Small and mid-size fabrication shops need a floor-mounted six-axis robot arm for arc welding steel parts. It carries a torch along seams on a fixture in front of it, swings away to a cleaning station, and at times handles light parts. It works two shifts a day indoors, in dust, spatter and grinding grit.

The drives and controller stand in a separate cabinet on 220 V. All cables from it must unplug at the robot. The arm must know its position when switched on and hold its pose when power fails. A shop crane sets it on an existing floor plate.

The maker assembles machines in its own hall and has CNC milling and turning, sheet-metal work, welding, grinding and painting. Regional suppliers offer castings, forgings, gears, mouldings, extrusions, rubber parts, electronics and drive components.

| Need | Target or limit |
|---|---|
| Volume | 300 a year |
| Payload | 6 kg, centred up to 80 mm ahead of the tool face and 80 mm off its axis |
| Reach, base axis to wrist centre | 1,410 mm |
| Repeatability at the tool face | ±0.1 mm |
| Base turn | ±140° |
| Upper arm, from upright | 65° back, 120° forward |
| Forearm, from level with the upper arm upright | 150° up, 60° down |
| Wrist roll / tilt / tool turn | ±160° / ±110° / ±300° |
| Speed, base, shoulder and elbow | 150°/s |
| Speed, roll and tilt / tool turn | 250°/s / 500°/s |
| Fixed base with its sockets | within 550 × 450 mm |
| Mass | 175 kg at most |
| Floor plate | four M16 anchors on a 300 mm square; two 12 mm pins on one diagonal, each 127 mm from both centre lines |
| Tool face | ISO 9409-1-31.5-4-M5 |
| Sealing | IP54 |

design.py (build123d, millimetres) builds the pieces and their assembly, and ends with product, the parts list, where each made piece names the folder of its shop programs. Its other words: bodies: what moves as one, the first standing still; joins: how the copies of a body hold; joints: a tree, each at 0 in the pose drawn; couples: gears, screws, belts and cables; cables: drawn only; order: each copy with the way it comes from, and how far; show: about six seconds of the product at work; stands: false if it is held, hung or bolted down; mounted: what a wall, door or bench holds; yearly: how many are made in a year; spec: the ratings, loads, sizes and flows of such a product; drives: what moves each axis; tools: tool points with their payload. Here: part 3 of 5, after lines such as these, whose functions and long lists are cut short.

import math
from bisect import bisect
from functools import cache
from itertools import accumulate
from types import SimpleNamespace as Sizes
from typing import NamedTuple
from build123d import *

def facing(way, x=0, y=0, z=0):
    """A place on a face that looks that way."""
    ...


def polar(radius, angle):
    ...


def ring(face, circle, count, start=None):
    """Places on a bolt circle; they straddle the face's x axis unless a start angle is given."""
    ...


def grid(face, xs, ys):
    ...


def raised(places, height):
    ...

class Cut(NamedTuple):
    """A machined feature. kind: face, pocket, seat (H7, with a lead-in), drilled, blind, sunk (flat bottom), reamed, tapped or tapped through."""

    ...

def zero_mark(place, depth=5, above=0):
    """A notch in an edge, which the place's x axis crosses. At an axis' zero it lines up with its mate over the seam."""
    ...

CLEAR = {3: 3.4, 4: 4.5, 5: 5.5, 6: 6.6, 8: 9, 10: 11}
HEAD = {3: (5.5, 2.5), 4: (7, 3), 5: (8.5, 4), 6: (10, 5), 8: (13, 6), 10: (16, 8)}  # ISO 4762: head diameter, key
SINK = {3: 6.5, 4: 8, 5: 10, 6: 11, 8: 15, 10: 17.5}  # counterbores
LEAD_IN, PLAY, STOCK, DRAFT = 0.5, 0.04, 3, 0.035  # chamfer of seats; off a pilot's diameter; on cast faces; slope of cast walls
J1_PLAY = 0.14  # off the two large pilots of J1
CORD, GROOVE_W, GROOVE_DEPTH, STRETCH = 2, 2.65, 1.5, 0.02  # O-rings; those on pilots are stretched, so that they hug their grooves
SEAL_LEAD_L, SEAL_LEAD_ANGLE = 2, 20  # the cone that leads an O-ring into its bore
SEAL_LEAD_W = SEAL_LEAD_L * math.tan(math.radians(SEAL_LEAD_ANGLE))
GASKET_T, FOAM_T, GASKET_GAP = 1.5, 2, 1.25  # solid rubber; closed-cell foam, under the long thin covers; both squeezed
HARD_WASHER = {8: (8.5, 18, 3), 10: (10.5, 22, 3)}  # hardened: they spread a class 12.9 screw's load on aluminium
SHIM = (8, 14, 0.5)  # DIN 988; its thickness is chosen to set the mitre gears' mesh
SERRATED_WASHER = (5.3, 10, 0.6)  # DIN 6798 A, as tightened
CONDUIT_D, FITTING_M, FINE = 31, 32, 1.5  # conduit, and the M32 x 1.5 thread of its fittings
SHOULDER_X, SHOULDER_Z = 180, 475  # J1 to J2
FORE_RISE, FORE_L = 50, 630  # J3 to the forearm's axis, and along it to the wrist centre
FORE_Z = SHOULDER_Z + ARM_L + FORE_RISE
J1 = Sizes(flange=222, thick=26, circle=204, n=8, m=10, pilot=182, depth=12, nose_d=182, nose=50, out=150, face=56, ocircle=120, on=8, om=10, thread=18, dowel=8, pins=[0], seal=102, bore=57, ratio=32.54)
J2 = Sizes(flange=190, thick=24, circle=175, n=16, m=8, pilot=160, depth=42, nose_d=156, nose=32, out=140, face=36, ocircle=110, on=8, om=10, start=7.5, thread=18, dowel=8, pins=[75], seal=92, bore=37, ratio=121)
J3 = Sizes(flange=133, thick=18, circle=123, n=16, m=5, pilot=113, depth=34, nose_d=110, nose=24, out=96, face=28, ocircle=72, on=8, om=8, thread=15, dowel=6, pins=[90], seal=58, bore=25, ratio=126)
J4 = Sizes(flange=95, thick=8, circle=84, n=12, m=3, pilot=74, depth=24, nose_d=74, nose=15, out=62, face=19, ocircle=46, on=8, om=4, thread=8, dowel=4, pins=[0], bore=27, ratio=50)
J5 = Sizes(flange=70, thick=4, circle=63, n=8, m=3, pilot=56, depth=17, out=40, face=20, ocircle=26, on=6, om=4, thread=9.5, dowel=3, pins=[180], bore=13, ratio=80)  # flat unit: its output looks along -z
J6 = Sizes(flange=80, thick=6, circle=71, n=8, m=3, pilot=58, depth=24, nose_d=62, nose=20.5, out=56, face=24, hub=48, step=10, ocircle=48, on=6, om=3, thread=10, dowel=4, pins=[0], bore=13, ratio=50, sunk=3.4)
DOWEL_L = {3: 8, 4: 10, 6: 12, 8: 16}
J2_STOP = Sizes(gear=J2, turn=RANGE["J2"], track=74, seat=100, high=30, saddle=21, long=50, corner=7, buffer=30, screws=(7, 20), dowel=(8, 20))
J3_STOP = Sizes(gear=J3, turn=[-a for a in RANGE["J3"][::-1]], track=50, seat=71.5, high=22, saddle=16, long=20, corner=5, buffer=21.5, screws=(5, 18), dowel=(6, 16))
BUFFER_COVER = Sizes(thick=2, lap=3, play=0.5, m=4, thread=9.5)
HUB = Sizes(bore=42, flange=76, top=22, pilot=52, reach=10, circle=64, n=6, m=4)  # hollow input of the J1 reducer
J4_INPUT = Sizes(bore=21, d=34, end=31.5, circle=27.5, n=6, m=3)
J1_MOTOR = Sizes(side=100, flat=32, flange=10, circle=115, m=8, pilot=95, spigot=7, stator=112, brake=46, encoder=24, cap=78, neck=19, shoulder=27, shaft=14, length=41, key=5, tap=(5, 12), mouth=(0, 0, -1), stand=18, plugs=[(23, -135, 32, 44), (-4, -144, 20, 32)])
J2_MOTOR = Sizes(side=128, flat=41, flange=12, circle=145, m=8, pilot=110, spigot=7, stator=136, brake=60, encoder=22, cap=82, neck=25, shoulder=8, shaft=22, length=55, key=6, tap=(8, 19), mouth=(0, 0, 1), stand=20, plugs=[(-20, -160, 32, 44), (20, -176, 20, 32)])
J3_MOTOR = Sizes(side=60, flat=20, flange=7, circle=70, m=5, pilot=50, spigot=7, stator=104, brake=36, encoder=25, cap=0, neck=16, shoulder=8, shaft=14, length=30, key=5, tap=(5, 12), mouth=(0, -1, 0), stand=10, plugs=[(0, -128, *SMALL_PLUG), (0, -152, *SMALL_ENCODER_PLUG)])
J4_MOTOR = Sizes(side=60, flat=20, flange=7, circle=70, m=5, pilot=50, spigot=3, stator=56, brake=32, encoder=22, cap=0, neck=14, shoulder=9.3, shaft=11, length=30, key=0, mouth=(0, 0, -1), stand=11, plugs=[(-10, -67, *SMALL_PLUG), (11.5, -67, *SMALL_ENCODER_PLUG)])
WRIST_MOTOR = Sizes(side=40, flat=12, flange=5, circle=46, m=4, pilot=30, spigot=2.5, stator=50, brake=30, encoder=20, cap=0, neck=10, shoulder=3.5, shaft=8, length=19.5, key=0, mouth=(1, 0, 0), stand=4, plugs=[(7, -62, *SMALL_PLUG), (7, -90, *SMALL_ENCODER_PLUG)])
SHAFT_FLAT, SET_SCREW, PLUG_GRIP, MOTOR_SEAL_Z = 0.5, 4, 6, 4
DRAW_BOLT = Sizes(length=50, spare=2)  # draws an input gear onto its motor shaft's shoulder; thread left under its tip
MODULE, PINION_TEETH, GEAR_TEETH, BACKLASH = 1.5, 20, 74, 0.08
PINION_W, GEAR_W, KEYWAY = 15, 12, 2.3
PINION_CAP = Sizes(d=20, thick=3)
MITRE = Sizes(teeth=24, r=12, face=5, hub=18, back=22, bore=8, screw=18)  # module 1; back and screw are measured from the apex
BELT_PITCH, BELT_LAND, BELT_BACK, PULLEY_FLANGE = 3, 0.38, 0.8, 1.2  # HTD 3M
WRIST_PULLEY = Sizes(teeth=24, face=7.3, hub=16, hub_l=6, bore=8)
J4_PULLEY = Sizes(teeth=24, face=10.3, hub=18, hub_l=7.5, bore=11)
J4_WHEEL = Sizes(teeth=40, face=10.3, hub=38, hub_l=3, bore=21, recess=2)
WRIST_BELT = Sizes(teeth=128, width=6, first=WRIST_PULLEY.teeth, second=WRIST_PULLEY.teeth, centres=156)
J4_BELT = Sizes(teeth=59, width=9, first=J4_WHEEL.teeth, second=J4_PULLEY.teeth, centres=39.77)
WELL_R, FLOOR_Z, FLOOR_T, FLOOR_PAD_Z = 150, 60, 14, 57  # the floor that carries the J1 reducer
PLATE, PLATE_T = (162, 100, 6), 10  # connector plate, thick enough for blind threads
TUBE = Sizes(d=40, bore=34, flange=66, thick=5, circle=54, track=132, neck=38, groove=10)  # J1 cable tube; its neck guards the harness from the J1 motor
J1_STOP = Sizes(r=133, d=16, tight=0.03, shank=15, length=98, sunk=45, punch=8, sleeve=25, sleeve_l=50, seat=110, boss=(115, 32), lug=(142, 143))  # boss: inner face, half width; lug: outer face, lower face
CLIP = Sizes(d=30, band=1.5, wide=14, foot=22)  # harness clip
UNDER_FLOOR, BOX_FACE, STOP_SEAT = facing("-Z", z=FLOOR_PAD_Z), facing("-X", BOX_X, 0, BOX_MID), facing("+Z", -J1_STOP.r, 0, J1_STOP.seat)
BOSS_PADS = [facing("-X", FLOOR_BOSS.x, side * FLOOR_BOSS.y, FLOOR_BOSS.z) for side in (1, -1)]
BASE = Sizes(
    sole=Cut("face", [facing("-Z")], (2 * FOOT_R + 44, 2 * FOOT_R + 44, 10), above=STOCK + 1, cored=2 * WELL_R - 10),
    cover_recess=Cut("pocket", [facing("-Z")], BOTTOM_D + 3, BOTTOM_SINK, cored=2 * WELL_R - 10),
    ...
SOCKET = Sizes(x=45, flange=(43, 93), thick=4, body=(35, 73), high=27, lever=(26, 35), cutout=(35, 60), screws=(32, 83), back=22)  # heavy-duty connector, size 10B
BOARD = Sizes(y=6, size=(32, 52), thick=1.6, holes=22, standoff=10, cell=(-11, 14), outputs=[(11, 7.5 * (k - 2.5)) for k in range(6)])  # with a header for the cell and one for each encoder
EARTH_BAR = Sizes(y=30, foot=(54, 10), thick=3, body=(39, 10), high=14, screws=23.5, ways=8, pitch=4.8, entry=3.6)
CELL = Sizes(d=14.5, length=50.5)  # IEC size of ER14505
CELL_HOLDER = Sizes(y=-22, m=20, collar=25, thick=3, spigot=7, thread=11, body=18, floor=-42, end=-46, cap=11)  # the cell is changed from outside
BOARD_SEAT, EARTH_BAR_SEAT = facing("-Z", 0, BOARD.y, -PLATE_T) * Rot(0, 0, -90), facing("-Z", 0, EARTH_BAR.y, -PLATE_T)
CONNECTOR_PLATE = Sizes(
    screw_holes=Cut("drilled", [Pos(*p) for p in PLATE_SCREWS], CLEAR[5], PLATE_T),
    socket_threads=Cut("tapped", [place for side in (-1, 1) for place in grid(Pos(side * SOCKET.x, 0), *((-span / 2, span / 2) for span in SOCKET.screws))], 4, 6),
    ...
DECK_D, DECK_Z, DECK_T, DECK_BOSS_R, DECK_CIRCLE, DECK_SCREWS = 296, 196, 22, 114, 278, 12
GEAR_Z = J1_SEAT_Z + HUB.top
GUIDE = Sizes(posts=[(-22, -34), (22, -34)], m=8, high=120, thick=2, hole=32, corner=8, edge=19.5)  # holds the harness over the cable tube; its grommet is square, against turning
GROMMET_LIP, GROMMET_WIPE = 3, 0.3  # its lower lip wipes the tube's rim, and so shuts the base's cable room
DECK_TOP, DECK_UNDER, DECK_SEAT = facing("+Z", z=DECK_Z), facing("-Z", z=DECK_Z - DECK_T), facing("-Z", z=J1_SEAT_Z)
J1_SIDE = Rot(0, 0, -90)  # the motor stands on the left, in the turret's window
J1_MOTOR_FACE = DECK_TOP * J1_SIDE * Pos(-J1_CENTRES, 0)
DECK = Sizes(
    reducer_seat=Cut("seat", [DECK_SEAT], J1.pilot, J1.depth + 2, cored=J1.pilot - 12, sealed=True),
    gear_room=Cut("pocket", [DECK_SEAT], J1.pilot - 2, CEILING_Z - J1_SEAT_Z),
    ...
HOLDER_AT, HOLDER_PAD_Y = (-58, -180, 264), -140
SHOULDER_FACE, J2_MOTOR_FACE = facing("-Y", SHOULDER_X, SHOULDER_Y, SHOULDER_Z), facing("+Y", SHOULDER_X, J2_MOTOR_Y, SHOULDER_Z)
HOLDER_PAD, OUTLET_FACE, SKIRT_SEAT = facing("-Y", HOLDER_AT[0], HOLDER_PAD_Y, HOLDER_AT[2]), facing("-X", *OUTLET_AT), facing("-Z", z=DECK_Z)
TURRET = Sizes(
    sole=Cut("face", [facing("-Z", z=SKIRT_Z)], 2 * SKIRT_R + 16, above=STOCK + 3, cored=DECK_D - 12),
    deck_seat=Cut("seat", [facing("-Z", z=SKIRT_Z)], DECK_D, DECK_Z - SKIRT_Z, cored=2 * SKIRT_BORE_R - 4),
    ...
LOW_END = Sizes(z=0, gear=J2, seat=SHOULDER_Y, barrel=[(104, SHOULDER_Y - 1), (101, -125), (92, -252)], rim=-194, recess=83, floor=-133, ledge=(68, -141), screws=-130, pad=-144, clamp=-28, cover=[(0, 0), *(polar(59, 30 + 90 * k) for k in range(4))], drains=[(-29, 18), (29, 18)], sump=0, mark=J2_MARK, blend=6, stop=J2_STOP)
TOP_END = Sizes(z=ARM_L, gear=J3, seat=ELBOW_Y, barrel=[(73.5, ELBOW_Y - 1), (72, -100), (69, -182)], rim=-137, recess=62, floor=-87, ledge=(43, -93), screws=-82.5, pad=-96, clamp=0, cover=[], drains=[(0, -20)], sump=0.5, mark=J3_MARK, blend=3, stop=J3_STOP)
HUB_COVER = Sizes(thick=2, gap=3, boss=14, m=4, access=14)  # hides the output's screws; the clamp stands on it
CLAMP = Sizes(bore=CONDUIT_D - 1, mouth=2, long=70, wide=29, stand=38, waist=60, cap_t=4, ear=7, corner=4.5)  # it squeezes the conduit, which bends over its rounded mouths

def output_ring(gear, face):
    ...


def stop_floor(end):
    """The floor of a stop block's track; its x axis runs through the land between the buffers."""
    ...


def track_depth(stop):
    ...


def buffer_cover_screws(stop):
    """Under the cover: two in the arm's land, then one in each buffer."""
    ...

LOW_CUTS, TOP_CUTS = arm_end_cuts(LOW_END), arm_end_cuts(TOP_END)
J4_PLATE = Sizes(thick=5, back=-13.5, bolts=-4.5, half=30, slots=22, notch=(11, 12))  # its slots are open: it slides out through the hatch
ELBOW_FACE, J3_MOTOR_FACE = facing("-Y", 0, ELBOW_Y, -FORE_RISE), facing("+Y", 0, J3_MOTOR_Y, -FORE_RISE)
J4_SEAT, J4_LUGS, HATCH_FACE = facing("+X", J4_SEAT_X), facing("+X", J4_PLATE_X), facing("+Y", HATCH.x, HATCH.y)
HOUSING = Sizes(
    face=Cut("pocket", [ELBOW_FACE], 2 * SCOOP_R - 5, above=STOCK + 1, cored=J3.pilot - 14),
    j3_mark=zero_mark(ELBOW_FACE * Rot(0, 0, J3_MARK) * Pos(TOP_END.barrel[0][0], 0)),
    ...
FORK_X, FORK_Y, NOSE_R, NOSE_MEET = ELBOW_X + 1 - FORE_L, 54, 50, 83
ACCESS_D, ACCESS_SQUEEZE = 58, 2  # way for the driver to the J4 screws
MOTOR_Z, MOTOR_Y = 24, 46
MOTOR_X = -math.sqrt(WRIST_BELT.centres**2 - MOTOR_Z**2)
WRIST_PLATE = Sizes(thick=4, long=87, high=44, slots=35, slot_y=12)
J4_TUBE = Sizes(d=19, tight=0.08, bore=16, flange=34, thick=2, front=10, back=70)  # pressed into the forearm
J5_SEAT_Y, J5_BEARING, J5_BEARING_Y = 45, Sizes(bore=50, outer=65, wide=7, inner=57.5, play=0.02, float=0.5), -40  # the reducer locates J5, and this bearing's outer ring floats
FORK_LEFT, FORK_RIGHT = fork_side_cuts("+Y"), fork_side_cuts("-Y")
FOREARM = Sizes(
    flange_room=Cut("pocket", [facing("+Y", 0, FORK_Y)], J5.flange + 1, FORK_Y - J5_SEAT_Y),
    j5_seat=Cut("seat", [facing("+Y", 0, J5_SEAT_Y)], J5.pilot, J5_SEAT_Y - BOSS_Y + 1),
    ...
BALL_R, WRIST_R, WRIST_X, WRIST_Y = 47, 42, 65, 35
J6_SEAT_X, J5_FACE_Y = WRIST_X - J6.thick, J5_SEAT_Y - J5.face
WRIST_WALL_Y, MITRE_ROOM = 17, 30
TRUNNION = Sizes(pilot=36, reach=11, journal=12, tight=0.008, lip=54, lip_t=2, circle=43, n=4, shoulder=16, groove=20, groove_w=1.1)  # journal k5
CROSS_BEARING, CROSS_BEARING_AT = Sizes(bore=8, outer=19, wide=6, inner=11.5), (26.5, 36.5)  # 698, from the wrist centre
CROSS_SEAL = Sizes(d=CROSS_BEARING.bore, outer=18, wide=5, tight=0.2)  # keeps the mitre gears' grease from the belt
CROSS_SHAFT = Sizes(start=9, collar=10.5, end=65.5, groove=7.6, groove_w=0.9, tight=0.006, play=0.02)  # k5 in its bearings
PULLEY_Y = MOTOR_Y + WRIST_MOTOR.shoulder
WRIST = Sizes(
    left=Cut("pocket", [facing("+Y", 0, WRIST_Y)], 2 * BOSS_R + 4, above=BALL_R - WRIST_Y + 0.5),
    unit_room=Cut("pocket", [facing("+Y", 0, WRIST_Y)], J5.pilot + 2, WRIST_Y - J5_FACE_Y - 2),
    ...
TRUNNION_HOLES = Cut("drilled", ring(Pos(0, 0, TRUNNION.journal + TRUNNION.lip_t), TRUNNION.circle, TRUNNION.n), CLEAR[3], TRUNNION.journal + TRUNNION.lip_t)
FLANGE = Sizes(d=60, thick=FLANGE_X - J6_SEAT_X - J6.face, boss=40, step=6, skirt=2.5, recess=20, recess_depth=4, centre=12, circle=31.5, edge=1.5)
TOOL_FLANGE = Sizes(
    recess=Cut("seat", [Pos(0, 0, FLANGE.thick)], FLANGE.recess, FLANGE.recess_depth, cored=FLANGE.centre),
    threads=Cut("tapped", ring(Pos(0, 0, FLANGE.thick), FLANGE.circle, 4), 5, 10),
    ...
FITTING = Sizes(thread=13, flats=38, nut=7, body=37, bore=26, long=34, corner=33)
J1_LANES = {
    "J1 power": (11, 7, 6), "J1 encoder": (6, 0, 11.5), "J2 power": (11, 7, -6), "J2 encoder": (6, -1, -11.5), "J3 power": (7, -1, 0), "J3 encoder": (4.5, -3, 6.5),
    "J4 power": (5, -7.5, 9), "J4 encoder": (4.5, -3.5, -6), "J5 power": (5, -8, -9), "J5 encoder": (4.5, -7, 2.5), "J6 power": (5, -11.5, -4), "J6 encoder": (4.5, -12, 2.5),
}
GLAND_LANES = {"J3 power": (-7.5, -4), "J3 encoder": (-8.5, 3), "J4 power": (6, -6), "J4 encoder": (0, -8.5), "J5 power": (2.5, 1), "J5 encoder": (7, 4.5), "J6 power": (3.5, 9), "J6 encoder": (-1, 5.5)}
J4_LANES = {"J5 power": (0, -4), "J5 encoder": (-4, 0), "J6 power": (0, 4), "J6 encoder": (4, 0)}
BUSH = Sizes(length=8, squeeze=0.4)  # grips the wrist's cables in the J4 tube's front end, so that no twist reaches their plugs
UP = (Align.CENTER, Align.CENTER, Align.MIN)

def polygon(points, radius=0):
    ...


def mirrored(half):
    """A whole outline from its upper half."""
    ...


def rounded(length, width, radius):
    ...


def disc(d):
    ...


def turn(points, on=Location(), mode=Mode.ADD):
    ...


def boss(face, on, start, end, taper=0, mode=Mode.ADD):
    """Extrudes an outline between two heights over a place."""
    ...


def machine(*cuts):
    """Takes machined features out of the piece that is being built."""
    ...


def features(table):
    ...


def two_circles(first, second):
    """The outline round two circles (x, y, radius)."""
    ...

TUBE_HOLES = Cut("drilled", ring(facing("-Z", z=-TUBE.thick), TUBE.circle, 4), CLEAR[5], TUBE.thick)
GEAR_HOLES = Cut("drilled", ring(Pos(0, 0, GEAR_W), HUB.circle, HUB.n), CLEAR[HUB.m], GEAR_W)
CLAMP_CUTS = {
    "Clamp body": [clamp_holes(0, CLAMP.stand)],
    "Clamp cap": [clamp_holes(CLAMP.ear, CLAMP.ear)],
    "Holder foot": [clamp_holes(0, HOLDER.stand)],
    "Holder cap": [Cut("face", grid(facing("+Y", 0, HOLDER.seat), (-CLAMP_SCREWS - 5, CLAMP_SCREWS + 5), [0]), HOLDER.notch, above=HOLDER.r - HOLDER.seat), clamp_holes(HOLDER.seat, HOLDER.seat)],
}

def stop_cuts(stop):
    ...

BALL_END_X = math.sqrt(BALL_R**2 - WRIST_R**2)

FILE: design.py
WRIST_BORE = [(J6.flange / 2 + 0.1, WRIST_X), (J6.flange / 2 + 0.1, J6_SEAT_X), (J6.pilot / 2 + SEAL_LEAD_W, J6_SEAT_X), (J6.pilot / 2, J6_SEAT_X - SEAL_LEAD_L), (J6.pilot / 2, J6_SEAT_X - J6.depth - 1), (MITRE_ROOM / 2, J6_SEAT_X - J6.depth - 1), (MITRE_ROOM / 2, 0)]


def make_wrist_body():
    with BuildPart() as wrist:
        with BuildSketch(Plane.XZ):
            with BuildLine():
                ThreePointArc((-BALL_R, 0), (0, BALL_R), (BALL_END_X, WRIST_R))
                Polyline((BALL_END_X, WRIST_R), (WRIST_X, WRIST_R), *((x, r) for r, x in WRIST_BORE), (0, 0), (-BALL_R, 0))
            make_face()
        revolve(axis=Axis.X)
        machine(*features(WRIST))
    return wrist.part


def trunnion_section():
    """z = 0 lies on the wrist body's side."""
    t, pilot, journal, bore = TRUNNION, (TRUNNION.pilot - PLAY) / 2, (J5_BEARING.bore + TRUNNION.tight) / 2, CROSS_BEARING.outer / 2
    top, clip, floor = t.journal + t.lip_t, CROSS_BEARING_AT[0] - WRIST_Y, CROSS_BEARING_AT[1] + CROSS_BEARING.wide - WRIST_Y
    outside = [(pilot - LEAD_IN, -t.reach), (pilot, LEAD_IN - t.reach), (pilot, 0), (journal - LEAD_IN, 0), (journal, LEAD_IN), (journal, t.journal), (t.lip / 2, t.journal), (t.lip / 2, top)]
    seal = [(CROSS_SEAL.outer / 2 + LEAD_IN, top), (CROSS_SEAL.outer / 2, top - LEAD_IN), (CROSS_SEAL.outer / 2, top - CROSS_SEAL.wide), (t.shoulder / 2, top - CROSS_SEAL.wide)]
    inside = [(t.shoulder / 2, floor), (bore, floor), (bore, clip), (t.groove / 2, clip), (t.groove / 2, clip - t.groove_w), (bore, clip - t.groove_w), (bore, 0.3 - t.reach), (bore + 0.3, -t.reach)]
    return outside, seal, inside


def make_wrist_trunnion():
    with BuildPart() as trunnion:
        turn(sum(trunnion_section(), []))
        turn(tube_section(TRUNNION.pilot - 2 * GROOVE_DEPTH, [(TRUNNION.pilot, PILOT_SEAL_Z + side * GROOVE_W / 2) for side in (-1, 1)]), mode=Mode.SUBTRACT)
        machine(TRUNNION_HOLES)
    return trunnion.part


SPACER = Sizes(d=CROSS_BEARING.outer - 0.1, bore=16, length=CROSS_BEARING_AT[1] - CROSS_BEARING_AT[0] - CROSS_BEARING.wide)


def make_bearing_spacer():
    with BuildPart() as spacer:
        Cylinder(SPACER.d / 2, SPACER.length, align=UP)
        Hole(SPACER.bore / 2)
    return spacer.part


def cross_shaft_section():
    """z is measured from the wrist centre."""
    s, clip = CROSS_SHAFT, CROSS_BEARING_AT[1] + CROSS_BEARING.wide
    r, seat = (CROSS_BEARING.bore - s.play) / 2, (CROSS_BEARING.bore + s.tight) / 2
    gear_end = [(r - 0.4, s.start), (r, s.start + 0.4), (r, MITRE.back + SHIM[2]), (s.collar / 2, MITRE.back + SHIM[2]), (s.collar / 2, CROSS_BEARING_AT[0])]
    return gear_end + [(seat, CROSS_BEARING_AT[0]), (seat, clip), (s.groove / 2, clip), (s.groove / 2, clip + s.groove_w), (r, clip + s.groove_w), (r, s.end - 0.4), (r - 0.4, s.end)]


CROSS_FLATS = [Cut("face", [facing("+X", CROSS_BEARING.bore / 2 - SHAFT_FLAT, 0, z)], (20, 5, 1), above=1) for z in (MITRE.screw, PULLEY_Y + WRIST_PULLEY.hub_l / 2)]


def make_cross_shaft():
    with BuildPart() as shaft:
        turn([(0, CROSS_SHAFT.start), *cross_shaft_section(), (0, CROSS_SHAFT.end)])
        machine(*CROSS_FLATS)
    return shaft.part


def flange_section():
    f, r, boss_r = FLANGE, FLANGE.d / 2, (FLANGE.boss - PLAY / 2) / 2
    outside = [(r, -f.skirt), (r, f.thick - f.step - f.edge), (r - f.edge, f.thick - f.step), (boss_r, f.thick - f.step), (boss_r, f.thick - LEAD_IN), (boss_r - LEAD_IN, f.thick)]
    centre = [(f.centre / 2, f.thick), (f.centre / 2, 0)]
    recess = [(J6.out / 2, 0), (J6.out / 2, LEAD_IN - f.skirt), (J6.out / 2 + LEAD_IN, -f.skirt)]
    return outside, centre, recess


def make_tool_flange():
    with BuildPart() as flange:
        turn(sum(flange_section(), []))
        machine(*features(TOOL_FLANGE))
    return flange.part


# ================================================================ Bought: reducers
def tube_section(bore, outside):
    """A half section from its bore and its outside, as (diameter, height) points that rise."""
    return [(bore / 2, outside[0][1]), *((d / 2, z) for d, z in outside), (bore / 2, outside[-1][1])]


def collared(d, start, end, play=0):
    low, high = start + 0.35 * (end - start) - play / 2, start + 0.65 * (end - start) + play / 2
    return [(d + play, start), (d + play, low), (d + play + 3, low), (d + play + 3, high), (d + play, high), (d + play, end)]


def seal_groove(d, z, play=PLAY):
    """The groove for an O-ring on a pilot."""
    return [(d - play, z - GROOVE_W / 2), (d - 2 * GROOVE_DEPTH, z - GROOVE_W / 2), (d - 2 * GROOVE_DEPTH, z + GROOVE_W / 2), (d - play, z + GROOVE_W / 2)]


CYCLOIDAL, PILOT_SEAL_Z = (J1, J2, J3), -6


def output_face(gear):
    return facing("-Z", z=-gear.face) if gear is J5 else Pos(0, 0, gear.face)


def output_threads(gear):
    return Cut("tapped", output_ring(gear, output_face(gear)), gear.om, gear.thread)


def output_dowels(gear):
    return [output_face(gear) * Pos(*polar(gear.ocircle / 2, angle)) for angle in gear.pins]


def output_outside(gear, play=0):
    if gear is J6:
        step = J6.step - play / 2
        return [*collared(J6.hub, -J6.depth, step, play), (J6.out - PLAY + play, step), (J6.out - PLAY + play, J6.face)]
    start, end = (-gear.face, gear.thick) if gear is J5 else (-gear.depth, gear.face)
    return collared(gear.out - PLAY, start, end, play)


def input_outside(gear, play=0):
    start, end = {J5.flange: (-8, J5.thick), J6.flange: (-J6.depth, 5)}.get(gear.flange, (-gear.depth, gear.face - 5))
    if gear in (J2, J3):  # the motor's shaft carries these gears
        return [(gear.bore - 0.1 + play, start), (gear.bore - 0.1 + play, end)]
    return collared(gear.bore - 0.1, start, end, play)


def make_reducer_case(gear):
    play = J1_PLAY if gear is J1 else PLAY
    outside = [(gear.pilot - 1, -gear.depth), (gear.pilot - play, LEAD_IN - gear.depth), *(seal_groove(gear.pilot, PILOT_SEAL_Z, play) if gear in (*CYCLOIDAL, J6) else []), (gear.pilot - play, 0), (gear.flange, 0), (gear.flange, gear.thick)]
    if gear is not J5:
        outside += [(gear.nose_d - PLAY, gear.thick), (gear.nose_d - PLAY, gear.nose - 1), (gear.nose_d - 2, gear.nose)]
    with BuildPart() as case:
        turn(tube_section(0, outside))
        turn(tube_section(0, output_outside(gear, 0.1)), mode=Mode.SUBTRACT)
        machine(Cut("drilled", ring(Pos(0, 0, gear.thick), gear.circle, gear.n), CLEAR[gear.m], gear.thick))
        if gear is J6:
            machine(Cut("sunk", ring(Pos(0, 0, gear.thick), gear.circle, gear.n), SINK[gear.m], gear.sunk), zero_mark(Pos(gear.nose_d / 2 + 2, 0, gear.nose)))
        for stop in (J2_STOP, J3_STOP):
            if stop.gear is gear:
                machine(Cut("blind", [Pos(*polar(gear.circle / 2, side * 360 / gear.n), gear.thick) for side in (-1, 1)], stop.dowel[0], stop.dowel[1] / 2))
    return case.part


def make_reducer_output(gear):
    with BuildPart() as output:
        turn(tube_section(0, output_outside(gear)))
        turn(tube_section(0, input_outside(gear, 0.1)), mode=Mode.SUBTRACT)
        if gear not in (J5, J6):
            machine(Cut("drilled", [output_face(gear)], gear.bore, 6))
        if gear in CYCLOIDAL:
            machine(Cut("sunk", [output_face(gear)], gear.seal - 6, 3))
            turn(tube_section(gear.seal - GROOVE_W, [(gear.seal + GROOVE_W, z) for z in (-GROOVE_DEPTH, 0)]), output_face(gear), Mode.SUBTRACT)
        machine(output_threads(gear), Cut("drilled", output_dowels(gear), gear.dowel, DOWEL_L[gear.dowel] / 2 + 0.5))
    return output.part


HUB_THREADS = Cut("tapped through", ring(facing("-Z", z=-HUB.top), HUB.circle, HUB.n), HUB.m, HUB.top - J1.depth - 0.5)
J4_INPUT_THREADS = Cut("tapped", ring(facing("-Z", z=-J4_INPUT.end), J4_INPUT.circle, J4_INPUT.n), J4_INPUT.m, J4_INPUT.end - J4.depth - 0.5)


def make_j1_reducer_input():
    under, pilot = -J1.depth - 0.5, HUB.pilot - PLAY
    with BuildPart() as hub:
        turn(tube_section(HUB.bore, [(pilot, -HUB.top - HUB.reach), (pilot, -HUB.top), (HUB.flange, -HUB.top), (HUB.flange, under), (J1.bore - 0.1, under), *input_outside(J1)[1:]]))
        machine(HUB_THREADS)
    return hub.part


def draw_bolt_seat(motor):
    """From the motor's face to the head of its draw bolt."""
    return motor.length - motor.tap[1] + DRAW_BOLT.spare + DRAW_BOLT.length


def make_input_gear(gear, motor, gap):
    """The input of the J2 or J3 reducer, with the keyed bore for the motor's shaft; gap: from the reducer's flange to the motor's."""
    start, (d, end), deep, m = motor.shoulder - gap, input_outside(gear)[-1], motor.length - motor.shoulder + 0.5, motor.tap[0]
    with BuildPart() as pinion:
        turn(tube_section(CLEAR[m], [(d, start), (d, end - LEAD_IN), (d - 2 * LEAD_IN, end)]))
        machine(Cut("seat", [facing("-Z", z=start)], motor.shaft, deep), Cut("sunk", [Pos(0, 0, end)], SINK[m], end + gap - draw_bolt_seat(motor)))
        with Locations((0, 0, start)):
            Box(motor.shaft / 2 + motor.key / 2, motor.key, deep, align=(Align.MIN, Align.CENTER, Align.MIN), mode=Mode.SUBTRACT)
    return pinion.part


def make_j4_reducer_input():
    under = -J4.depth - 0.5
    with BuildPart() as hub:
        turn(tube_section(J4_INPUT.bore, [(J4_INPUT.d - PLAY, -J4_INPUT.end), (J4_INPUT.d - PLAY, under), (J4.bore - 0.1, under), *input_outside(J4)[1:]]))
        machine(J4_INPUT_THREADS._replace(kind="tapped through"))
    return hub.part


def shaft_flat(d, z, length=5):
    return Cut("face", [facing("+X", d / 2 - SHAFT_FLAT, 0, z)], (20, length, 1), above=1)


def make_j5_reducer_input():
    shoulder, d = PULLEY_Y - J5_SEAT_Y, WRIST_PULLEY.bore
    with BuildPart() as shaft:
        turn(tube_section(0, [*input_outside(J5)[:-1], (J5.bore - 0.1, shoulder), (d - 0.02, shoulder), (d - 0.02, CROSS_SHAFT.end - J5_SEAT_Y)]))
        machine(shaft_flat(d, shoulder + WRIST_PULLEY.hub_l / 2))
    return shaft.part


def make_j6_reducer_input():
    shoulder, d = MITRE.back + SHIM[2] - J6_SEAT_X, MITRE.bore
    with BuildPart() as shaft:
        turn(tube_section(0, [(d - 0.02, CROSS_SHAFT.start - J6_SEAT_X), (d - 0.02, shoulder), (J6.bore - 0.1, shoulder), *input_outside(J6)[1:]]))
        machine(shaft_flat(d, MITRE.screw - J6_SEAT_X))
    return shaft.part


# ================================================================ Bought: servo motors
def motor_outline(motor):
    s, f = motor.side / 2, motor.flat
    return polygon(mirrored([(s, f), (f, f), (f, s), (-f, s), (-f, f), (-s, f)]), motor.side / 40)


def plug_seat(motor, plug):
    """The shoulder of a motor's socket; z looks along the lead."""
    across, along, d, _ = plug
    return Location(Plane((motor.side / 2 + motor.stand, across, along), z_dir=motor.mouth)) * Pos(0, 0, 0 if motor.mouth[0] else d / 2)


def plug_thread(d):
    return d - 4


def plugs_between(motor, start, end):
    return [plug for plug in motor.plugs if start < -plug[1] < end]


def sockets(motor, start, end):
    """Adds the sockets that stand on this length of a motor."""
    for plug in plugs_between(motor, start, end):
        across, along, d, _ = plug
        outline, foot, top = (disc(d - 3), 0, motor.stand) if motor.mouth[0] else (rounded(d, d, 2), -2, motor.stand + d / 2)
        boss(outline, facing("+X", motor.side / 2, across, along), foot, top)
        boss(disc(plug_thread(d)), plug_seat(motor, plug), 0, PLUG_GRIP)


def rotor_outside(motor, play=0):
    tail, core = motor.neck - 2 + play, 0.55 * motor.side + 10 * play
    back, front = -motor.stator + 6 - 5 * play, -motor.flange - 6 + 5 * play
    return [(tail, -motor.stator - motor.brake - motor.encoder / 2 - 5 * play), (tail, back), (core, back), (core, front), (motor.neck + play, front), (motor.neck + play, motor.shoulder)]


def make_motor_stator(motor):
    with BuildPart() as stator:
        with BuildSketch():
            Rectangle(motor.side, motor.side)
            Circle(motor.circle / 2 + motor.m + 1, mode=Mode.INTERSECT)
        extrude(amount=-motor.flange)
        boss(motor_outline(motor), Location(), -motor.stator, -motor.flange)
        turn(tube_section(0, [(motor.pilot - PLAY, 0), *(seal_groove(motor.pilot, MOTOR_SEAL_Z) if motor.key else []), (motor.pilot - PLAY, motor.spigot)]))
        turn(tube_section(0, rotor_outside(motor, 0.1)), mode=Mode.SUBTRACT)
        machine(Cut("drilled", ring(Location(), motor.circle, 4), CLEAR[motor.m], motor.flange))
    return stator.part


def shaft_thread(motor):
    return Cut("tapped", [Pos(0, 0, motor.length)], *motor.tap)


def make_motor_rotor(motor):
    d, free = motor.shaft - 0.02, motor.length - motor.shoulder
    with BuildPart() as rotor:
        turn(tube_section(0, [*rotor_outside(motor), (d, motor.shoulder), (d, motor.length - LEAD_IN), (d - 2 * LEAD_IN, motor.length)]))
        if motor.key:
            boss(rounded(motor.key - 0.02, free - 3, motor.key / 2 - 0.1), facing("+X", d / 2, 0, motor.shoulder + free / 2), -1, 0.4 * motor.key)
            machine(shaft_thread(motor))
        else:
            machine(shaft_flat(motor.shaft, motor.shoulder + free / 2 + 0.5, free))
    return rotor.part


def make_motor_brake(motor):
    with BuildPart() as brake:
        boss(motor_outline(motor), Location(), -motor.stator - motor.brake, -motor.stator)
        sockets(motor, motor.stator, motor.stator + motor.brake)
        turn(tube_section(0, rotor_outside(motor, 0.1)), mode=Mode.SUBTRACT)
    return brake.part


def make_motor_encoder(motor):
    start = motor.stator + motor.brake
    with BuildPart() as encoder:
        boss(disc(motor.cap) if motor.cap else motor_outline(motor), Location(), -start - motor.encoder, -start)
        if motor.cap:
            chamfer(encoder.edges().sort_by(Axis.Z)[0], 4)
        sockets(motor, start, start + motor.encoder)
        turn(tube_section(0, rotor_outside(motor, 0.1)), mode=Mode.SUBTRACT)
    return encoder.part


@cache
def make_motor_plug(d, length):
    nut = max(PLUG_GRIP + 2, length / 3)
    with BuildPart() as plug:
        turn(tube_section(0, [(d, 0), (d, nut), (0.8 * d, nut), (0.8 * d, length - 2), (0.65 * d, length)]))
        boss(disc(plug_thread(d)), Location(), 0, PLUG_GRIP + 0.5, mode=Mode.SUBTRACT)
    return plug.part


# ================================================================ Bought: belts, pulleys and mitre gears
TOOTH_R, GROOVE_R, TOOTH_IN = 0.97, 1.07, 0.18  # round tooth of HTD 3M, its groove, and their centre below the land


def pitch_radius(teeth):
    return teeth * BELT_PITCH / (2 * math.pi)

def belt_plane(pulley):
    """From the hub's face to the middle of the teeth."""
    return pulley.hub_l + PULLEY_FLANGE + pulley.face / 2


def set_screw_thread(hub, bore, z):
    """Two in each hub: one bears on the shaft's flat, the other a quarter turn on."""
    return Cut("tapped through", [facing("+X", hub / 2, 0, z), facing("+Y", 0, hub / 2, z)], SET_SCREW, (hub - bore) / 2 + 1)


def pulley_length(pulley):
    return pulley.hub_l + 2 * PULLEY_FLANGE + pulley.face


@cache
def pulley_of(teeth, face, hub, hub_l, bore, recess=0):
    land, start = pitch_radius(teeth) - BELT_LAND, hub_l + PULLEY_FLANGE
    with BuildPart() as pulley:
        with BuildSketch(Plane.XY.offset(start)):
            Circle(land)
            with PolarLocations(land - TOOTH_IN, teeth):
                Circle(GROOVE_R, mode=Mode.SUBTRACT)
        extrude(amount=face)
        turn(tube_section(0, [(hub, 0), (hub, hub_l), (2 * land + 4, hub_l), (2 * land + 4, start)]))
        boss(disc(2 * land + 4), Location(), start + face, start + face + PULLEY_FLANGE)
        machine(Cut("seat", [facing("-Z")], bore, start + face + PULLEY_FLANGE))
        if recess:
            machine(Cut("seat", [facing("-Z")], J4_INPUT.d, recess), Cut("drilled", ring(facing("-Z"), J4_INPUT.circle, J4_INPUT.n), CLEAR[J4_INPUT.m], start + face + PULLEY_FLANGE))
        else:
            machine(set_screw_thread(hub, bore, hub_l / 2))
    return pulley.part


def make_pulley(pulley):
    return pulley_of(**vars(pulley))


def make_belt(belt):
    """The first pulley stands at the origin and the second on the x axis; a tooth lies on the far side of the first."""
    first, second = pitch_radius(belt.first), pitch_radius(belt.second)
    lean = math.asin((first - second) / belt.centres)
    wrap, span, inward = first * (math.pi / 2 + lean), belt.centres * math.cos(lean), BELT_LAND + TOOTH_IN

    def tooth(run):
        if run <= wrap:
            return polar(first - inward, 180 - math.degrees(run / first))
        x, y = polar(first - inward, 90 - math.degrees(lean))
        if run <= wrap + span:
            return x + (run - wrap) * math.cos(lean), y - (run - wrap) * math.sin(lean)
        x, y = polar(second - inward, 90 - math.degrees(lean + (run - wrap - span) / second))
        return belt.centres + x, y

    half = [tooth(k * BELT_PITCH) for k in range(belt.teeth // 2 + 1)]
    with BuildPart() as band:
        with BuildSketch():
            add(two_circles((0, 0, first + BELT_BACK), (belt.centres, 0, second + BELT_BACK)))
            add(two_circles((0, 0, first - BELT_LAND), (belt.centres, 0, second - BELT_LAND)), mode=Mode.SUBTRACT)
            with Locations(*half, *((x, -y) for x, y in half if y > 1)):
                Circle(TOOTH_R)
        extrude(amount=belt.width / 2, both=True)
    return band.part


MITRE_FLANK = [(-1.25, 0.5), (0, 0.85), (1.3, 1.52)]  # height over the pitch cone, and half the gap there


@cache
def make_mitre_gear():
    """The cone's apex is the origin, and a tooth lies on the x side."""
    small = 1 - MITRE.face / (MITRE.r * math.sqrt(2))
    point = lambda height, scale=1: ((MITRE.r + height / math.sqrt(2)) * scale, (MITRE.r - height / math.sqrt(2)) * scale)

    def gap(scale):
        left, right = ([Vector(point(h, scale)[0], side * w * scale, point(h, scale)[1]) for h, w in MITRE_FLANK] for side in (1, -1))
        return Face(Wire([Edge.make_three_point_arc(*left), Edge.make_line(left[2], right[2]), Edge.make_three_point_arc(*right[::-1]), Edge.make_line(right[0], left[0])]))

    with BuildPart(mode=Mode.PRIVATE) as space:
        loft([gap(small - 0.05), gap(1.05)])
    with BuildPart() as gear:
        toe, heel, bore = point(-1.6, small), point(-2), MITRE.bore / 2
        turn([(bore, toe[1]), toe, point(1, small), point(1), heel, (MITRE.hub / 2, heel[1]), (MITRE.hub / 2, MITRE.back), (bore, MITRE.back)])
        with PolarLocations(0, MITRE.teeth, 180 / MITRE.teeth):
            add(space.part, mode=Mode.SUBTRACT)
        machine(set_screw_thread(MITRE.hub, MITRE.bore, MITRE.screw))
    return gear.part


# ================================================================ Bought: fasteners, bearings, seals and fittings
def hexagon(flats):
    return polygon([polar(flats / math.sqrt(3), 60 * k) for k in range(6)])


@cache
def make_screw(m, length):
    head, key = HEAD[m]
    with BuildPart() as screw:
        turn(tube_section(0, [(0.8 * m, -length), (m, 0.1 * m - length), (m, 0), (head, 0), (head, 0.9 * m), (head - 0.2 * m, m)]))
        boss(hexagon(key), Location(), 0.45 * m, m, mode=Mode.SUBTRACT)
    return screw.part


def make_button_screw():
    with BuildPart() as screw:
        turn(tube_section(0, [(4, -10), (4, 0), (7.6, 0), (7.6, 0.4), (6.9, 0.9), (3.4, 2.2)]))
        boss(hexagon(2.5), Location(), 0.9, 2.2, mode=Mode.SUBTRACT)
    return screw.part


def make_hexagon_bolt():
    with BuildPart() as bolt:
        boss(hexagon(8), Location(), 0, 3.5)
        turn(tube_section(0, [(4, -12), (5, -11.5), (5, 0)]))
    return bolt.part


@cache
def make_socket_stud(d, length, key):
    """A set screw or a grease plug; its top is z = 0."""
    with BuildPart() as stud:
        turn(tube_section(0, [(d - 0.9, -length), (d, 0.45 - length), (d, 0)]))
        boss(hexagon(key), Location(), -0.4 * length, 0, mode=Mode.SUBTRACT)
    return stud.part


@cache
def make_ring(bore, outside, thick):
    """A washer, or a ring of a bearing."""
    with BuildPart() as washer:
        Cylinder(outside / 2, thick, align=UP)
        Hole(bore / 2)
    return washer.part


def make_dowel(d, length=0):
    with BuildPart() as dowel:
        Cylinder(d / 2, length or DOWEL_L[d], align=UP)
        chamfer(dowel.edges().filter_by(GeomType.CIRCLE), d / 10)
    return dowel.part


def make_o_ring(bore):
    with BuildPart() as seal:
        Torus((bore + CORD) / 2, CORD / 2)
    return seal.part


def make_circlip(groove, band, thick, gap):
    """band: the ring's width, outward from the groove on a shaft and inward in a bore."""
    with BuildPart() as clip:
        with BuildSketch():
            Circle(groove / 2 + max(band, 0))
            Circle(groove / 2 + min(band, 0), mode=Mode.SUBTRACT)
            Rectangle(gap, groove, align=(Align.CENTER, Align.MAX), mode=Mode.SUBTRACT)
        extrude(amount=thick)
    return clip.part


def make_shaft_seal(size):
    """Its open side, toward the grease, is z = 0."""
    k = (size.outer - size.d) / 22
    r, lip = (size.outer + size.tight) / 2, size.d / 2 - size.tight
    with BuildPart() as seal:
        turn([(r, 0), (r, size.wide), (lip + 1.5 * k, size.wide), (lip + 1.5 * k, 3), (lip, 1.5), (lip + k, 0.5), (lip + 3.5 * k, 0.5), (lip + 3.5 * k, size.wide - 2 * k), (r - 2 * k, size.wide - 2 * k), (r - 2 * k, 0)])
    return seal.part


STANDOFF = {3: (5.5, 6, 7), 8: (13, 12, 16)}  # across flats, stud, depth of the thread


def make_standoff(m, high):
    flats, stud, deep = STANDOFF[m]
    with BuildPart() as post:
        boss(hexagon(flats), Location(), 0, high)
        boss(disc(m), Location(), -stud, 0)
        boss(disc(m), Location(), high - deep, high, mode=Mode.SUBTRACT)
    return post.part


def make_grommet():
    with BuildPart() as grommet:
        boss(rounded(GUIDE.hole, GUIDE.hole, GUIDE.corner), Location(), 0, GUIDE.thick)
        for z in (-GROMMET_LIP, GUIDE.thick):
            boss(rounded(TUBE.neck, TUBE.neck, GUIDE.corner), Location(), z, z + GROMMET_LIP)
        for d, x, y in J1_LANES.values():
            boss(disc(d), Pos(x, y), -GROMMET_LIP, GUIDE.thick + GROMMET_LIP, mode=Mode.SUBTRACT)
    return grommet.part


def make_access_plug():
    with BuildPart() as plug:
        turn(tube_section(0, [(ACCESS_D - 1, -7), (ACCESS_D + ACCESS_SQUEEZE, -4), (ACCESS_D + ACCESS_SQUEEZE, 0), (ACCESS_D + 6, 0), (ACCESS_D + 4, 2)]))
        boss(disc(ACCESS_D - 8), Location(), -7, -1, mode=Mode.SUBTRACT)
    return plug.part


def make_harness_clip():
    """Its foot lies on z = 0, with the screw at the origin."""
    r = CLIP.d / 2 + CLIP.band
    with BuildPart() as clip:
        with BuildSketch(Plane.YZ):
            with Locations((-CLIP.foot, r)):
                Circle(r)
            with Locations((-CLIP.foot, 0)):
                Rectangle(CLIP.foot + 7, 2 * CLIP.band, align=Align.MIN)
            with Locations((-CLIP.foot, r)):
                Circle(CLIP.d / 2, mode=Mode.SUBTRACT)
        extrude(amount=CLIP.wide / 2, both=True)
        machine(Cut("drilled", [Pos(0, 0, 2 * CLIP.band)], CLEAR[5], 2 * CLIP.band))
    return clip.part


def sealing_insert(d, lanes):
    with BuildSketch(mode=Mode.PRIVATE) as insert:
        Circle(d / 2)
        for lead, at in lanes.items():
            with Locations(at):
                Circle(J1_LANES[lead][0] / 2, mode=Mode.SUBTRACT)
    return insert.face()


def make_cable_bush():
    with BuildPart() as bush:
        boss(sealing_insert(J4_TUBE.bore + 2 * BUSH.squeeze, J4_LANES), Location(), 0, BUSH.length)
    return bush.part


def make_gland(m, size):
    with BuildPart() as gland:
        boss(hexagon(size.flats), Location(), 0, size.nut)
        turn(tube_section(0, [(m, -size.thread), (m, 0), (size.body, 0), (size.body, size.long - 4), (size.body - 3, size.long)]))
        boss(disc(size.bore), Location(), -size.thread, size.long, mode=Mode.SUBTRACT)
        if size is FITTING:
            boss(disc(CONDUIT_D), Location(), size.nut + 5, size.long, mode=Mode.SUBTRACT)
            boss(sealing_insert(size.bore + 1, GLAND_LANES), Location(), -size.thread, 0)
    return gland.part


def make_elbow_fitting():
    """The conduit leaves along -x."""
    f, corner = FITTING, facing("-X", z=FITTING.corner)
    with BuildPart() as fitting:
        boss(hexagon(f.flats), Location(), 0, f.nut)
        turn(tube_section(0, [(FITTING_M, -f.thread), (FITTING_M, 0), (f.body - 1, 0), (f.body - 1, f.corner + f.body / 2 - 6), (f.body - 13, f.corner + f.body / 2)]))
        turn(tube_section(0, [(f.body - 4, 0), (f.body - 4, f.long - 14), (f.body, f.long - 14), (f.body, f.long)]), corner)
        boss(disc(f.bore), Location(), -f.thread, f.corner + f.bore / 2 + 1, mode=Mode.SUBTRACT)
        turn(tube_section(0, [(f.bore - 1, 0), (f.bore - 1, f.long - 12), (CONDUIT_D, f.long - 12), (CONDUIT_D, f.long)]), corner, Mode.SUBTRACT)
    return fitting.part


SOCKET_SCREWS = grid(Pos(0, 0, SOCKET.thick), *((-span / 2, span / 2) for span in SOCKET.screws))


def make_socket_gasket():
    with BuildPart() as gasket:
        with BuildSketch():
            RectangleRounded(*SOCKET.flange, 4)
            RectangleRounded(*SOCKET.cutout, 3, mode=Mode.SUBTRACT)
            with GridLocations(*SOCKET.screws, 2, 2):
                Circle(CLEAR[4] / 2, mode=Mode.SUBTRACT)
        extrude(amount=GASKET_T)
    return gasket.part


def make_socket():
    (wide, long), insert = SOCKET.body, [size - 1 for size in SOCKET.cutout]
    with BuildPart() as socket:
        boss(rounded(*SOCKET.flange, 4), Location(), 0, SOCKET.thick)
        boss(rounded(wide, long, 6), Location(), SOCKET.thick, SOCKET.high, taper=4)
        boss(rounded(*insert, 3), Location(), -SOCKET.back, 0)
        for side in (-1, 1):  # locking levers
            boss(rounded(SOCKET.lever[0], SOCKET.lever[1] - 8, 7), facing("+X", side * (wide / 2 - 0.5), 0, SOCKET.lever[1] / 2 + 4), -2, 2)
        boss(rounded(wide - 9, long - 9, 3), Location(), SOCKET.high - 12, SOCKET.high, mode=Mode.SUBTRACT)
        with GridLocations(4, 8, 6, 7):
            add(Pos(0, 0, SOCKET.high - 12) * Solid.make_cylinder(0.8, 8))
        machine(Cut("drilled", SOCKET_SCREWS, CLEAR[4], SOCKET.thick))
    return socket.part


def make_cell_holder():
    """Its collar's underside is z = 0, and the cap screws onto its spigot."""
    h = CELL_HOLDER
    with BuildPart() as holder:
        turn(tube_section(0, [(h.body, h.end), (h.body, -h.thread), (h.m, -h.thread), (h.m, h.thick + h.spigot)]))
        boss(hexagon(h.collar + 1), Location(), 0, h.thick)
        boss(disc(CELL.d + 0.4), Location(), h.floor, h.thick + h.spigot, mode=Mode.SUBTRACT)
    return holder.part


def make_cell_cap():
    """With its contact, and a slot for a coin."""
    h = CELL_HOLDER
    with BuildPart() as cap:
        turn(tube_section(0, [(h.collar, 0), (h.collar, h.cap - 1), (h.collar - 2, h.cap)]))
        boss(disc(h.m), Location(), 0, h.spigot + 0.5, mode=Mode.SUBTRACT)
        boss(disc(5), Location(), h.floor + CELL.length - h.thick, h.spigot + 0.5)
        boss(rounded(16, 2.5, 1), Location(), h.cap - 2, h.cap, mode=Mode.SUBTRACT)
    return cap.part


def make_cell():
    with BuildPart() as cell:
        turn(tube_section(0, [(CELL.d, 0), (CELL.d, CELL.length - 1.5), (5, CELL.length - 1.5), (5, CELL.length)]))
    return cell.part


LUG_T, LUG_L = 1, 14
EARTH_WAYS = grid(Pos(0, 0, EARTH_BAR.high), [EARTH_BAR.pitch * (k - (EARTH_BAR.ways - 1) / 2) for k in range(EARTH_BAR.ways)], [0])
EARTH_BAR_HOLES = Cut("drilled", grid(Pos(0, 0, EARTH_BAR.thick), (-EARTH_BAR.screws, EARTH_BAR.screws), [0]), CLEAR[4], EARTH_BAR.thick)


def make_earth_bar():
    with BuildPart() as bar:
        boss(rounded(*EARTH_BAR.foot, 1), Location(), 0, EARTH_BAR.thick)
        boss(rounded(*EARTH_BAR.body, 1), Location(), EARTH_BAR.thick, EARTH_BAR.high)
        machine(EARTH_BAR_HOLES, Cut("blind", EARTH_WAYS, EARTH_BAR.entry, 10))
    return bar.part


def make_earth_lug():
    """The wire leaves along +y."""
    with BuildPart() as lug:
        boss(two_circles((0, 0, 5), (0, LUG_L - 3, 2)), Location(), 0, LUG_T)
        boss(disc(4), facing("+Y", z=2.2), 7, LUG_L)
        machine(Cut("drilled", [Pos(0, 0, LUG_T)], 5.3, LUG_T))
    return lug.part


# ================================================================ Where everything goes
FLIP = Rot(180, 0, 0)
ARM_AT, ELBOW_AT, WRIST_AT = Pos(SHOULDER_X, 0, SHOULDER_Z), Pos(SHOULDER_X, 0, FORE_Z), Pos(SHOULDER_X + FORE_L, 0, FORE_Z)
LEFT, RIGHT = WRIST_AT * facing("+Y"), WRIST_AT * facing("-Y")  # the J5 drive is on the left, the J6 drive on the right
SIDES = [LEFT, RIGHT]


def on(link, cut, height=0):
    """The mouths of a link's feature, in the robot's frame."""
    return [link * place for place in raised(cut.at, height)]


def under(link, cut):
    """The far ends of through holes, looking out."""
    return [place * FLIP for place in on(link, cut, -cut.depth)]


J1_AT, J2_AT, J3_AT, J4_AT = DECK_SEAT, SHOULDER_FACE, ELBOW_AT * ELBOW_FACE, ELBOW_AT * J4_SEAT
J5_AT, J6_AT = LEFT * Pos(0, 0, J5_SEAT_Y), WRIST_AT * facing("+X", J6_SEAT_X)
J1_MOTOR_AT, J2_MOTOR_AT, J3_MOTOR_AT = J1_MOTOR_FACE * FLIP * J1_SIDE, J2_MOTOR_FACE * FLIP * Rot(0, 0, 225), ELBOW_AT * J3_MOTOR_FACE * FLIP * Rot(0, 0, 90)
J2_ROTOR_AT, J3_ROTOR_AT = J2_MOTOR_FACE * FLIP, ELBOW_AT * J3_MOTOR_FACE * FLIP
J1_ROTOR_AT = J1_MOTOR_FACE * FLIP * Rot(0, 0, 180 / PINION_TEETH)
PINION_AT, GEAR_AT = J1_ROTOR_AT * Pos(0, 0, J1_MOTOR.shoulder), J1_SIDE * Pos(0, 0, GEAR_Z)
GUIDE_AT, TUBE_AT = Pos(0, 0, DECK_Z + GUIDE.high), Pos(0, 0, FLOOR_PAD_Z)
PLATE_AT = BOX_FACE * Pos(0, 0, GASKET_GAP + PLATE_T)
SOCKETS_AT = grid(PLATE_AT * Pos(0, 0, GASKET_GAP), (SOCKET.x, -SOCKET.x), [0])  # power, signal
BOARD_AT, CELL_HOLDER_AT = PLATE_AT * BOARD_SEAT * Pos(0, 0, BOARD.standoff), PLATE_AT * Pos(0, CELL_HOLDER.y, GASKET_GAP)
CLIP_AT, EARTH_AT, EARTH_BAR_AT = BOSS_PADS[0] * Rot(0, 0, 180), BOSS_PADS[1] * Rot(0, 0, -90), PLATE_AT * EARTH_BAR_SEAT
HOLDER_FRAME = Location(Plane(HOLDER_AT, x_dir=(0, 0, 1), z_dir=(1, 0, 0)))
CLAMPS_AT = [ARM_AT * facing("-Z", 0, end.pad - HUB_COVER.thick - CLAMP.stand, end.z + end.clamp) for end in (LOW_END, TOP_END)]
HUB_COVERS_AT = [ARM_AT * facing("-Y", 0, end.pad, end.z) for end in (LOW_END, TOP_END)]
OUTLET_ELBOW_AT, STOP_PIN_AT = OUTLET_FACE * Rot(0, 0, -90), STOP_SEAT * Pos(0, 0, -J1_STOP.sunk)
HATCH_AT, J4_PLATE_AT = ELBOW_AT * HATCH_FACE * Pos(0, 0, GASKET_GAP), ELBOW_AT * J4_LUGS
J4_MOTOR_AT = J4_PLATE_AT * Pos(J4_BELT.centres, 0)
J4_ROTOR_AT = J4_MOTOR_AT * Rot(0, 0, 180 / J4_PULLEY.teeth)
J4_PULLEY_AT, J4_WHEEL_AT = J4_ROTOR_AT * Pos(0, 0, J4_MOTOR.shoulder), J4_AT * Pos(0, 0, J4_WHEEL.recess - J4_INPUT.end) * FLIP
J4_BELT_AT = J4_PLATE_AT * Pos(0, 0, J4_MOTOR.shoulder + belt_plane(J4_PULLEY))
BELT_LEAN = math.degrees(math.asin(MOTOR_Z / WRIST_BELT.centres))
IN_STEP = Rot(0, 0, -BELT_LEAN)  # turns a pulley's grooves to the belt's teeth
WRIST_PLATES_AT = [side * Pos(MOTOR_X, MOTOR_Z, MOTOR_Y) for side in SIDES]
WRIST_MOTORS_AT, WRIST_ROTORS_AT = ([place * turned for place in WRIST_PLATES_AT] for turned in (Rot(0, 0, 180), IN_STEP))
WRIST_PULLEYS_AT = raised(WRIST_ROTORS_AT, WRIST_MOTOR.shoulder) + [side * IN_STEP * Pos(0, 0, PULLEY_Y) for side in SIDES]
WRIST_BELTS_AT = [side * Rot(0, 0, 180 - BELT_LEAN) * Pos(0, 0, PULLEY_Y + belt_plane(WRIST_PULLEY)) for side in SIDES]
MITRES_AT = [RIGHT * IN_STEP, WRIST_AT * facing("+X") * Rot(0, 0, 180 / MITRE.teeth + BELT_LEAN)]
TRUNNION_AT, FLANGE_AT = RIGHT * Pos(0, 0, WRIST_Y), J6_AT * output_face(J6)
CROSS_BEARINGS_AT = [RIGHT * Pos(0, 0, y) for y in CROSS_BEARING_AT]
COVERS_AT = raised(SIDES, FORK_Y + GASKET_GAP)
J2_STOP_AT, J3_STOP_AT = (at * Rot(0, 0, -90) * Pos(0, 0, gear.thick) for gear, at in ((J2, J2_AT), (J3, J3_AT)))
REDUCERS = {"J1": (J1, J1_AT), "J2": (J2, J2_AT), "J3": (J3, J3_AT), "J4": (J4, J4_AT), "J5": (J5, J5_AT), "J6": (J6, J6_AT)}
MOTORS = {"J1": (J1_MOTOR, J1_MOTOR_AT), "J2": (J2_MOTOR, J2_MOTOR_AT), "J3": (J3_MOTOR, J3_MOTOR_AT), "J4": (J4_MOTOR, J4_MOTOR_AT), "J5": (WRIST_MOTOR, WRIST_MOTORS_AT[0]), "J6": (WRIST_MOTOR, WRIST_MOTORS_AT[1])}


def case_screws(axis):
    gear, at = REDUCERS[axis]
    return ring(at * Pos(0, 0, gear.thick - getattr(gear, "sunk", 0)), gear.circle, gear.n)


def motor_screws(axis):
    motor, at = MOTORS[axis]
    return ring(at * facing("-Z", z=-motor.flange), motor.circle, 4)


def plug_place(axis, k):
    """k: 0 for the power plug, 1 for the encoder's."""
    motor, at = MOTORS[axis]
    return at * plug_seat(motor, motor.plugs[k])


def motor_plugs(k, *axes):
    return [plug_place(axis, k) * make_motor_plug(*MOTORS[axis][0].plugs[k][2:]) for axis in axes]


def stop_dowels(stop, at):
    cuts = stop_cuts(stop)
    return [place * make_dowel(*stop.dowel) for cut in (cuts.dowel, cuts.slot) for place in on(at, cut, -stop.dowel[1] / 2)]


def buffer_places(end):
    floor, stop = ARM_AT * stop_floor(end), end.stop
    return [floor * Rot(0, 0, stop.buffer), floor * Rot(0, 0, -stop.buffer) * Pos(0, 0, track_depth(stop)) * FLIP]


def dowels(axis):
    gear, at = REDUCERS[axis]
    return [at * place for place in raised(output_dowels(gear), -DOWEL_L[gear.dowel] / 2)]


def gasket_on(face, thick=GASKET_T):
    """A gasket is drawn as cut, in the middle of the gap that squeezes it."""
    return face * Pos(0, 0, (GASKET_GAP - thick) / 2)


def set_screws(hub_at, bore, z):
    return [hub_at * facing("+X", bore / 2 - SHAFT_FLAT + SET_SCREW, 0, z), hub_at * facing("+Y", 0, bore / 2 + SET_SCREW, z)]


J4_PLATE_WASHERS = on(ELBOW_AT, HOUSING.lug_threads, J4_PLATE.thick)
WRIST_PLATE_WASHERS = on(WRIST_AT, FORK_LEFT.plate_threads, WRIST_PLATE.thick) + on(WRIST_AT, FORK_RIGHT.plate_threads, WRIST_PLATE.thick)
# On the aluminium arm a hardened washer lies under each output screw's head; at J1 the heads bear on the iron.
HARD_WASHERS = {"J2": on(ARM_AT, LOW_CUTS.screw_holes), "J3": on(ARM_AT, TOP_CUTS.screw_holes)}
BUFFER_SCREWS = [ARM_AT * stop_floor(end) * place for end in (LOW_END, TOP_END) for place in raised(buffer_cover_screws(end.stop), BUFFER_COVER.thick)]
HUBS = [*((at, WRIST_PULLEY.bore, WRIST_PULLEY.hub_l / 2) for at in WRIST_PULLEYS_AT), *((at, MITRE.bore, MITRE.screw) for at in MITRES_AT), (J4_PULLEY_AT, J4_PULLEY.bore, J4_PULLEY.hub_l / 2)]
SET_SCREWS = [place for hub in HUBS for place in set_screws(*hub)]
GREASE_PLUGS = [*DECK.filler.at, *TURRET.filler.at, *on(ARM_AT, LOW_CUTS.drain), *on(ARM_AT, TOP_CUTS.drain), *on(ELBOW_AT, HOUSING.filler), *on(WRIST_AT, WRIST.grease_threads, -LEAD_IN)]

# Socket cap screws, class 12.9, set with threadlocker like all bolts and set screws: body, thread, length, places
SCREWS = {
    "J1 case screw": ("turret", J1.m, 45, case_screws("J1")),
    "J1 output screw": ("base", J1.om, 35, BASE.output_holes.at),
    "J1 motor screw": ("turret", J1_MOTOR.m, 20, motor_screws("J1")),
    "Centre gear screw": ("J1 input", HUB.m, 20, on(GEAR_AT, GEAR_HOLES)),
    "Pinion screw": ("J1 rotor", 5, 12, [PINION_AT * Pos(0, 0, PINION_W + PINION_CAP.thick)]),
    "Turret screw": ("turret", 8, 35, under(Pos(), DECK.turret_holes)),
    "Guide screw": ("turret", GUIDE.m, 16, raised(DECK.guide_threads.at, GUIDE.high + GUIDE.thick)),
    "Cable tube screw": ("base", 5, 12, on(TUBE_AT, TUBE_HOLES)),
    "Clip screw": ("base", 5, 10, raised([CLIP_AT], 2 * CLIP.band)),
    "Connector plate screw": ("base", 5, 20, on(PLATE_AT, CONNECTOR_PLATE.screw_holes)),
    "Socket screw": ("base", 4, 10, [at * place for at in SOCKETS_AT for place in SOCKET_SCREWS]),
    "Board screw": ("base", 3, 6, grid(BOARD_AT * Pos(0, 0, BOARD.thick), [0], (-BOARD.holes, BOARD.holes))),
    "Earth screw": ("base", 5, 10, raised([EARTH_AT], LUG_T + SERRATED_WASHER[2])),
    "Earth bar screw": ("base", 4, 8, on(EARTH_BAR_AT, EARTH_BAR_HOLES)),
    "J2 case screw": ("turret", J2.m, 40, case_screws("J2")[1:-1]),
    "J2 stop screw": ("turret", J2.m, 60, on(J2_STOP_AT, stop_cuts(J2_STOP).holes)),
    "J2 draw bolt": ("J2 rotor", J2_MOTOR.tap[0], DRAW_BOLT.length, [J2_ROTOR_AT * Pos(0, 0, draw_bolt_seat(J2_MOTOR))]),
    "J2 output screw": ("upper arm", J2.om, 35, raised(HARD_WASHERS["J2"], HARD_WASHER[J2.om][2])),
    "J2 motor screw": ("turret", J2_MOTOR.m, 25, motor_screws("J2")),
    "Holder screw": ("turret", 5, 60, on(HOLDER_FRAME, CLAMP_CUTS["Holder cap"][1])),
    "Clamp screw": ("upper arm", 5, 60, [place for at in CLAMPS_AT for place in on(at, CLAMP_CUTS["Clamp cap"][0])]),
    "J3 case screw": ("elbow", J3.m, 30, case_screws("J3")[1:-1]),
    "J3 stop screw": ("elbow", J3.m, 45, on(J3_STOP_AT, stop_cuts(J3_STOP).holes)),
    "J3 draw bolt": ("J3 rotor", J3_MOTOR.tap[0], DRAW_BOLT.length, [J3_ROTOR_AT * Pos(0, 0, draw_bolt_seat(J3_MOTOR))]),
    "J3 output screw": ("upper arm", J3.om, 25, raised(HARD_WASHERS["J3"], HARD_WASHER[J3.om][2])),
    "J3 motor screw": ("elbow", J3_MOTOR.m, 16, motor_screws("J3")),
    "J4 case screw": ("elbow", J4.m, 16, case_screws("J4")),
    "J4 output screw": ("forearm", J4.om, 16, under(WRIST_AT, FOREARM.output_holes)),
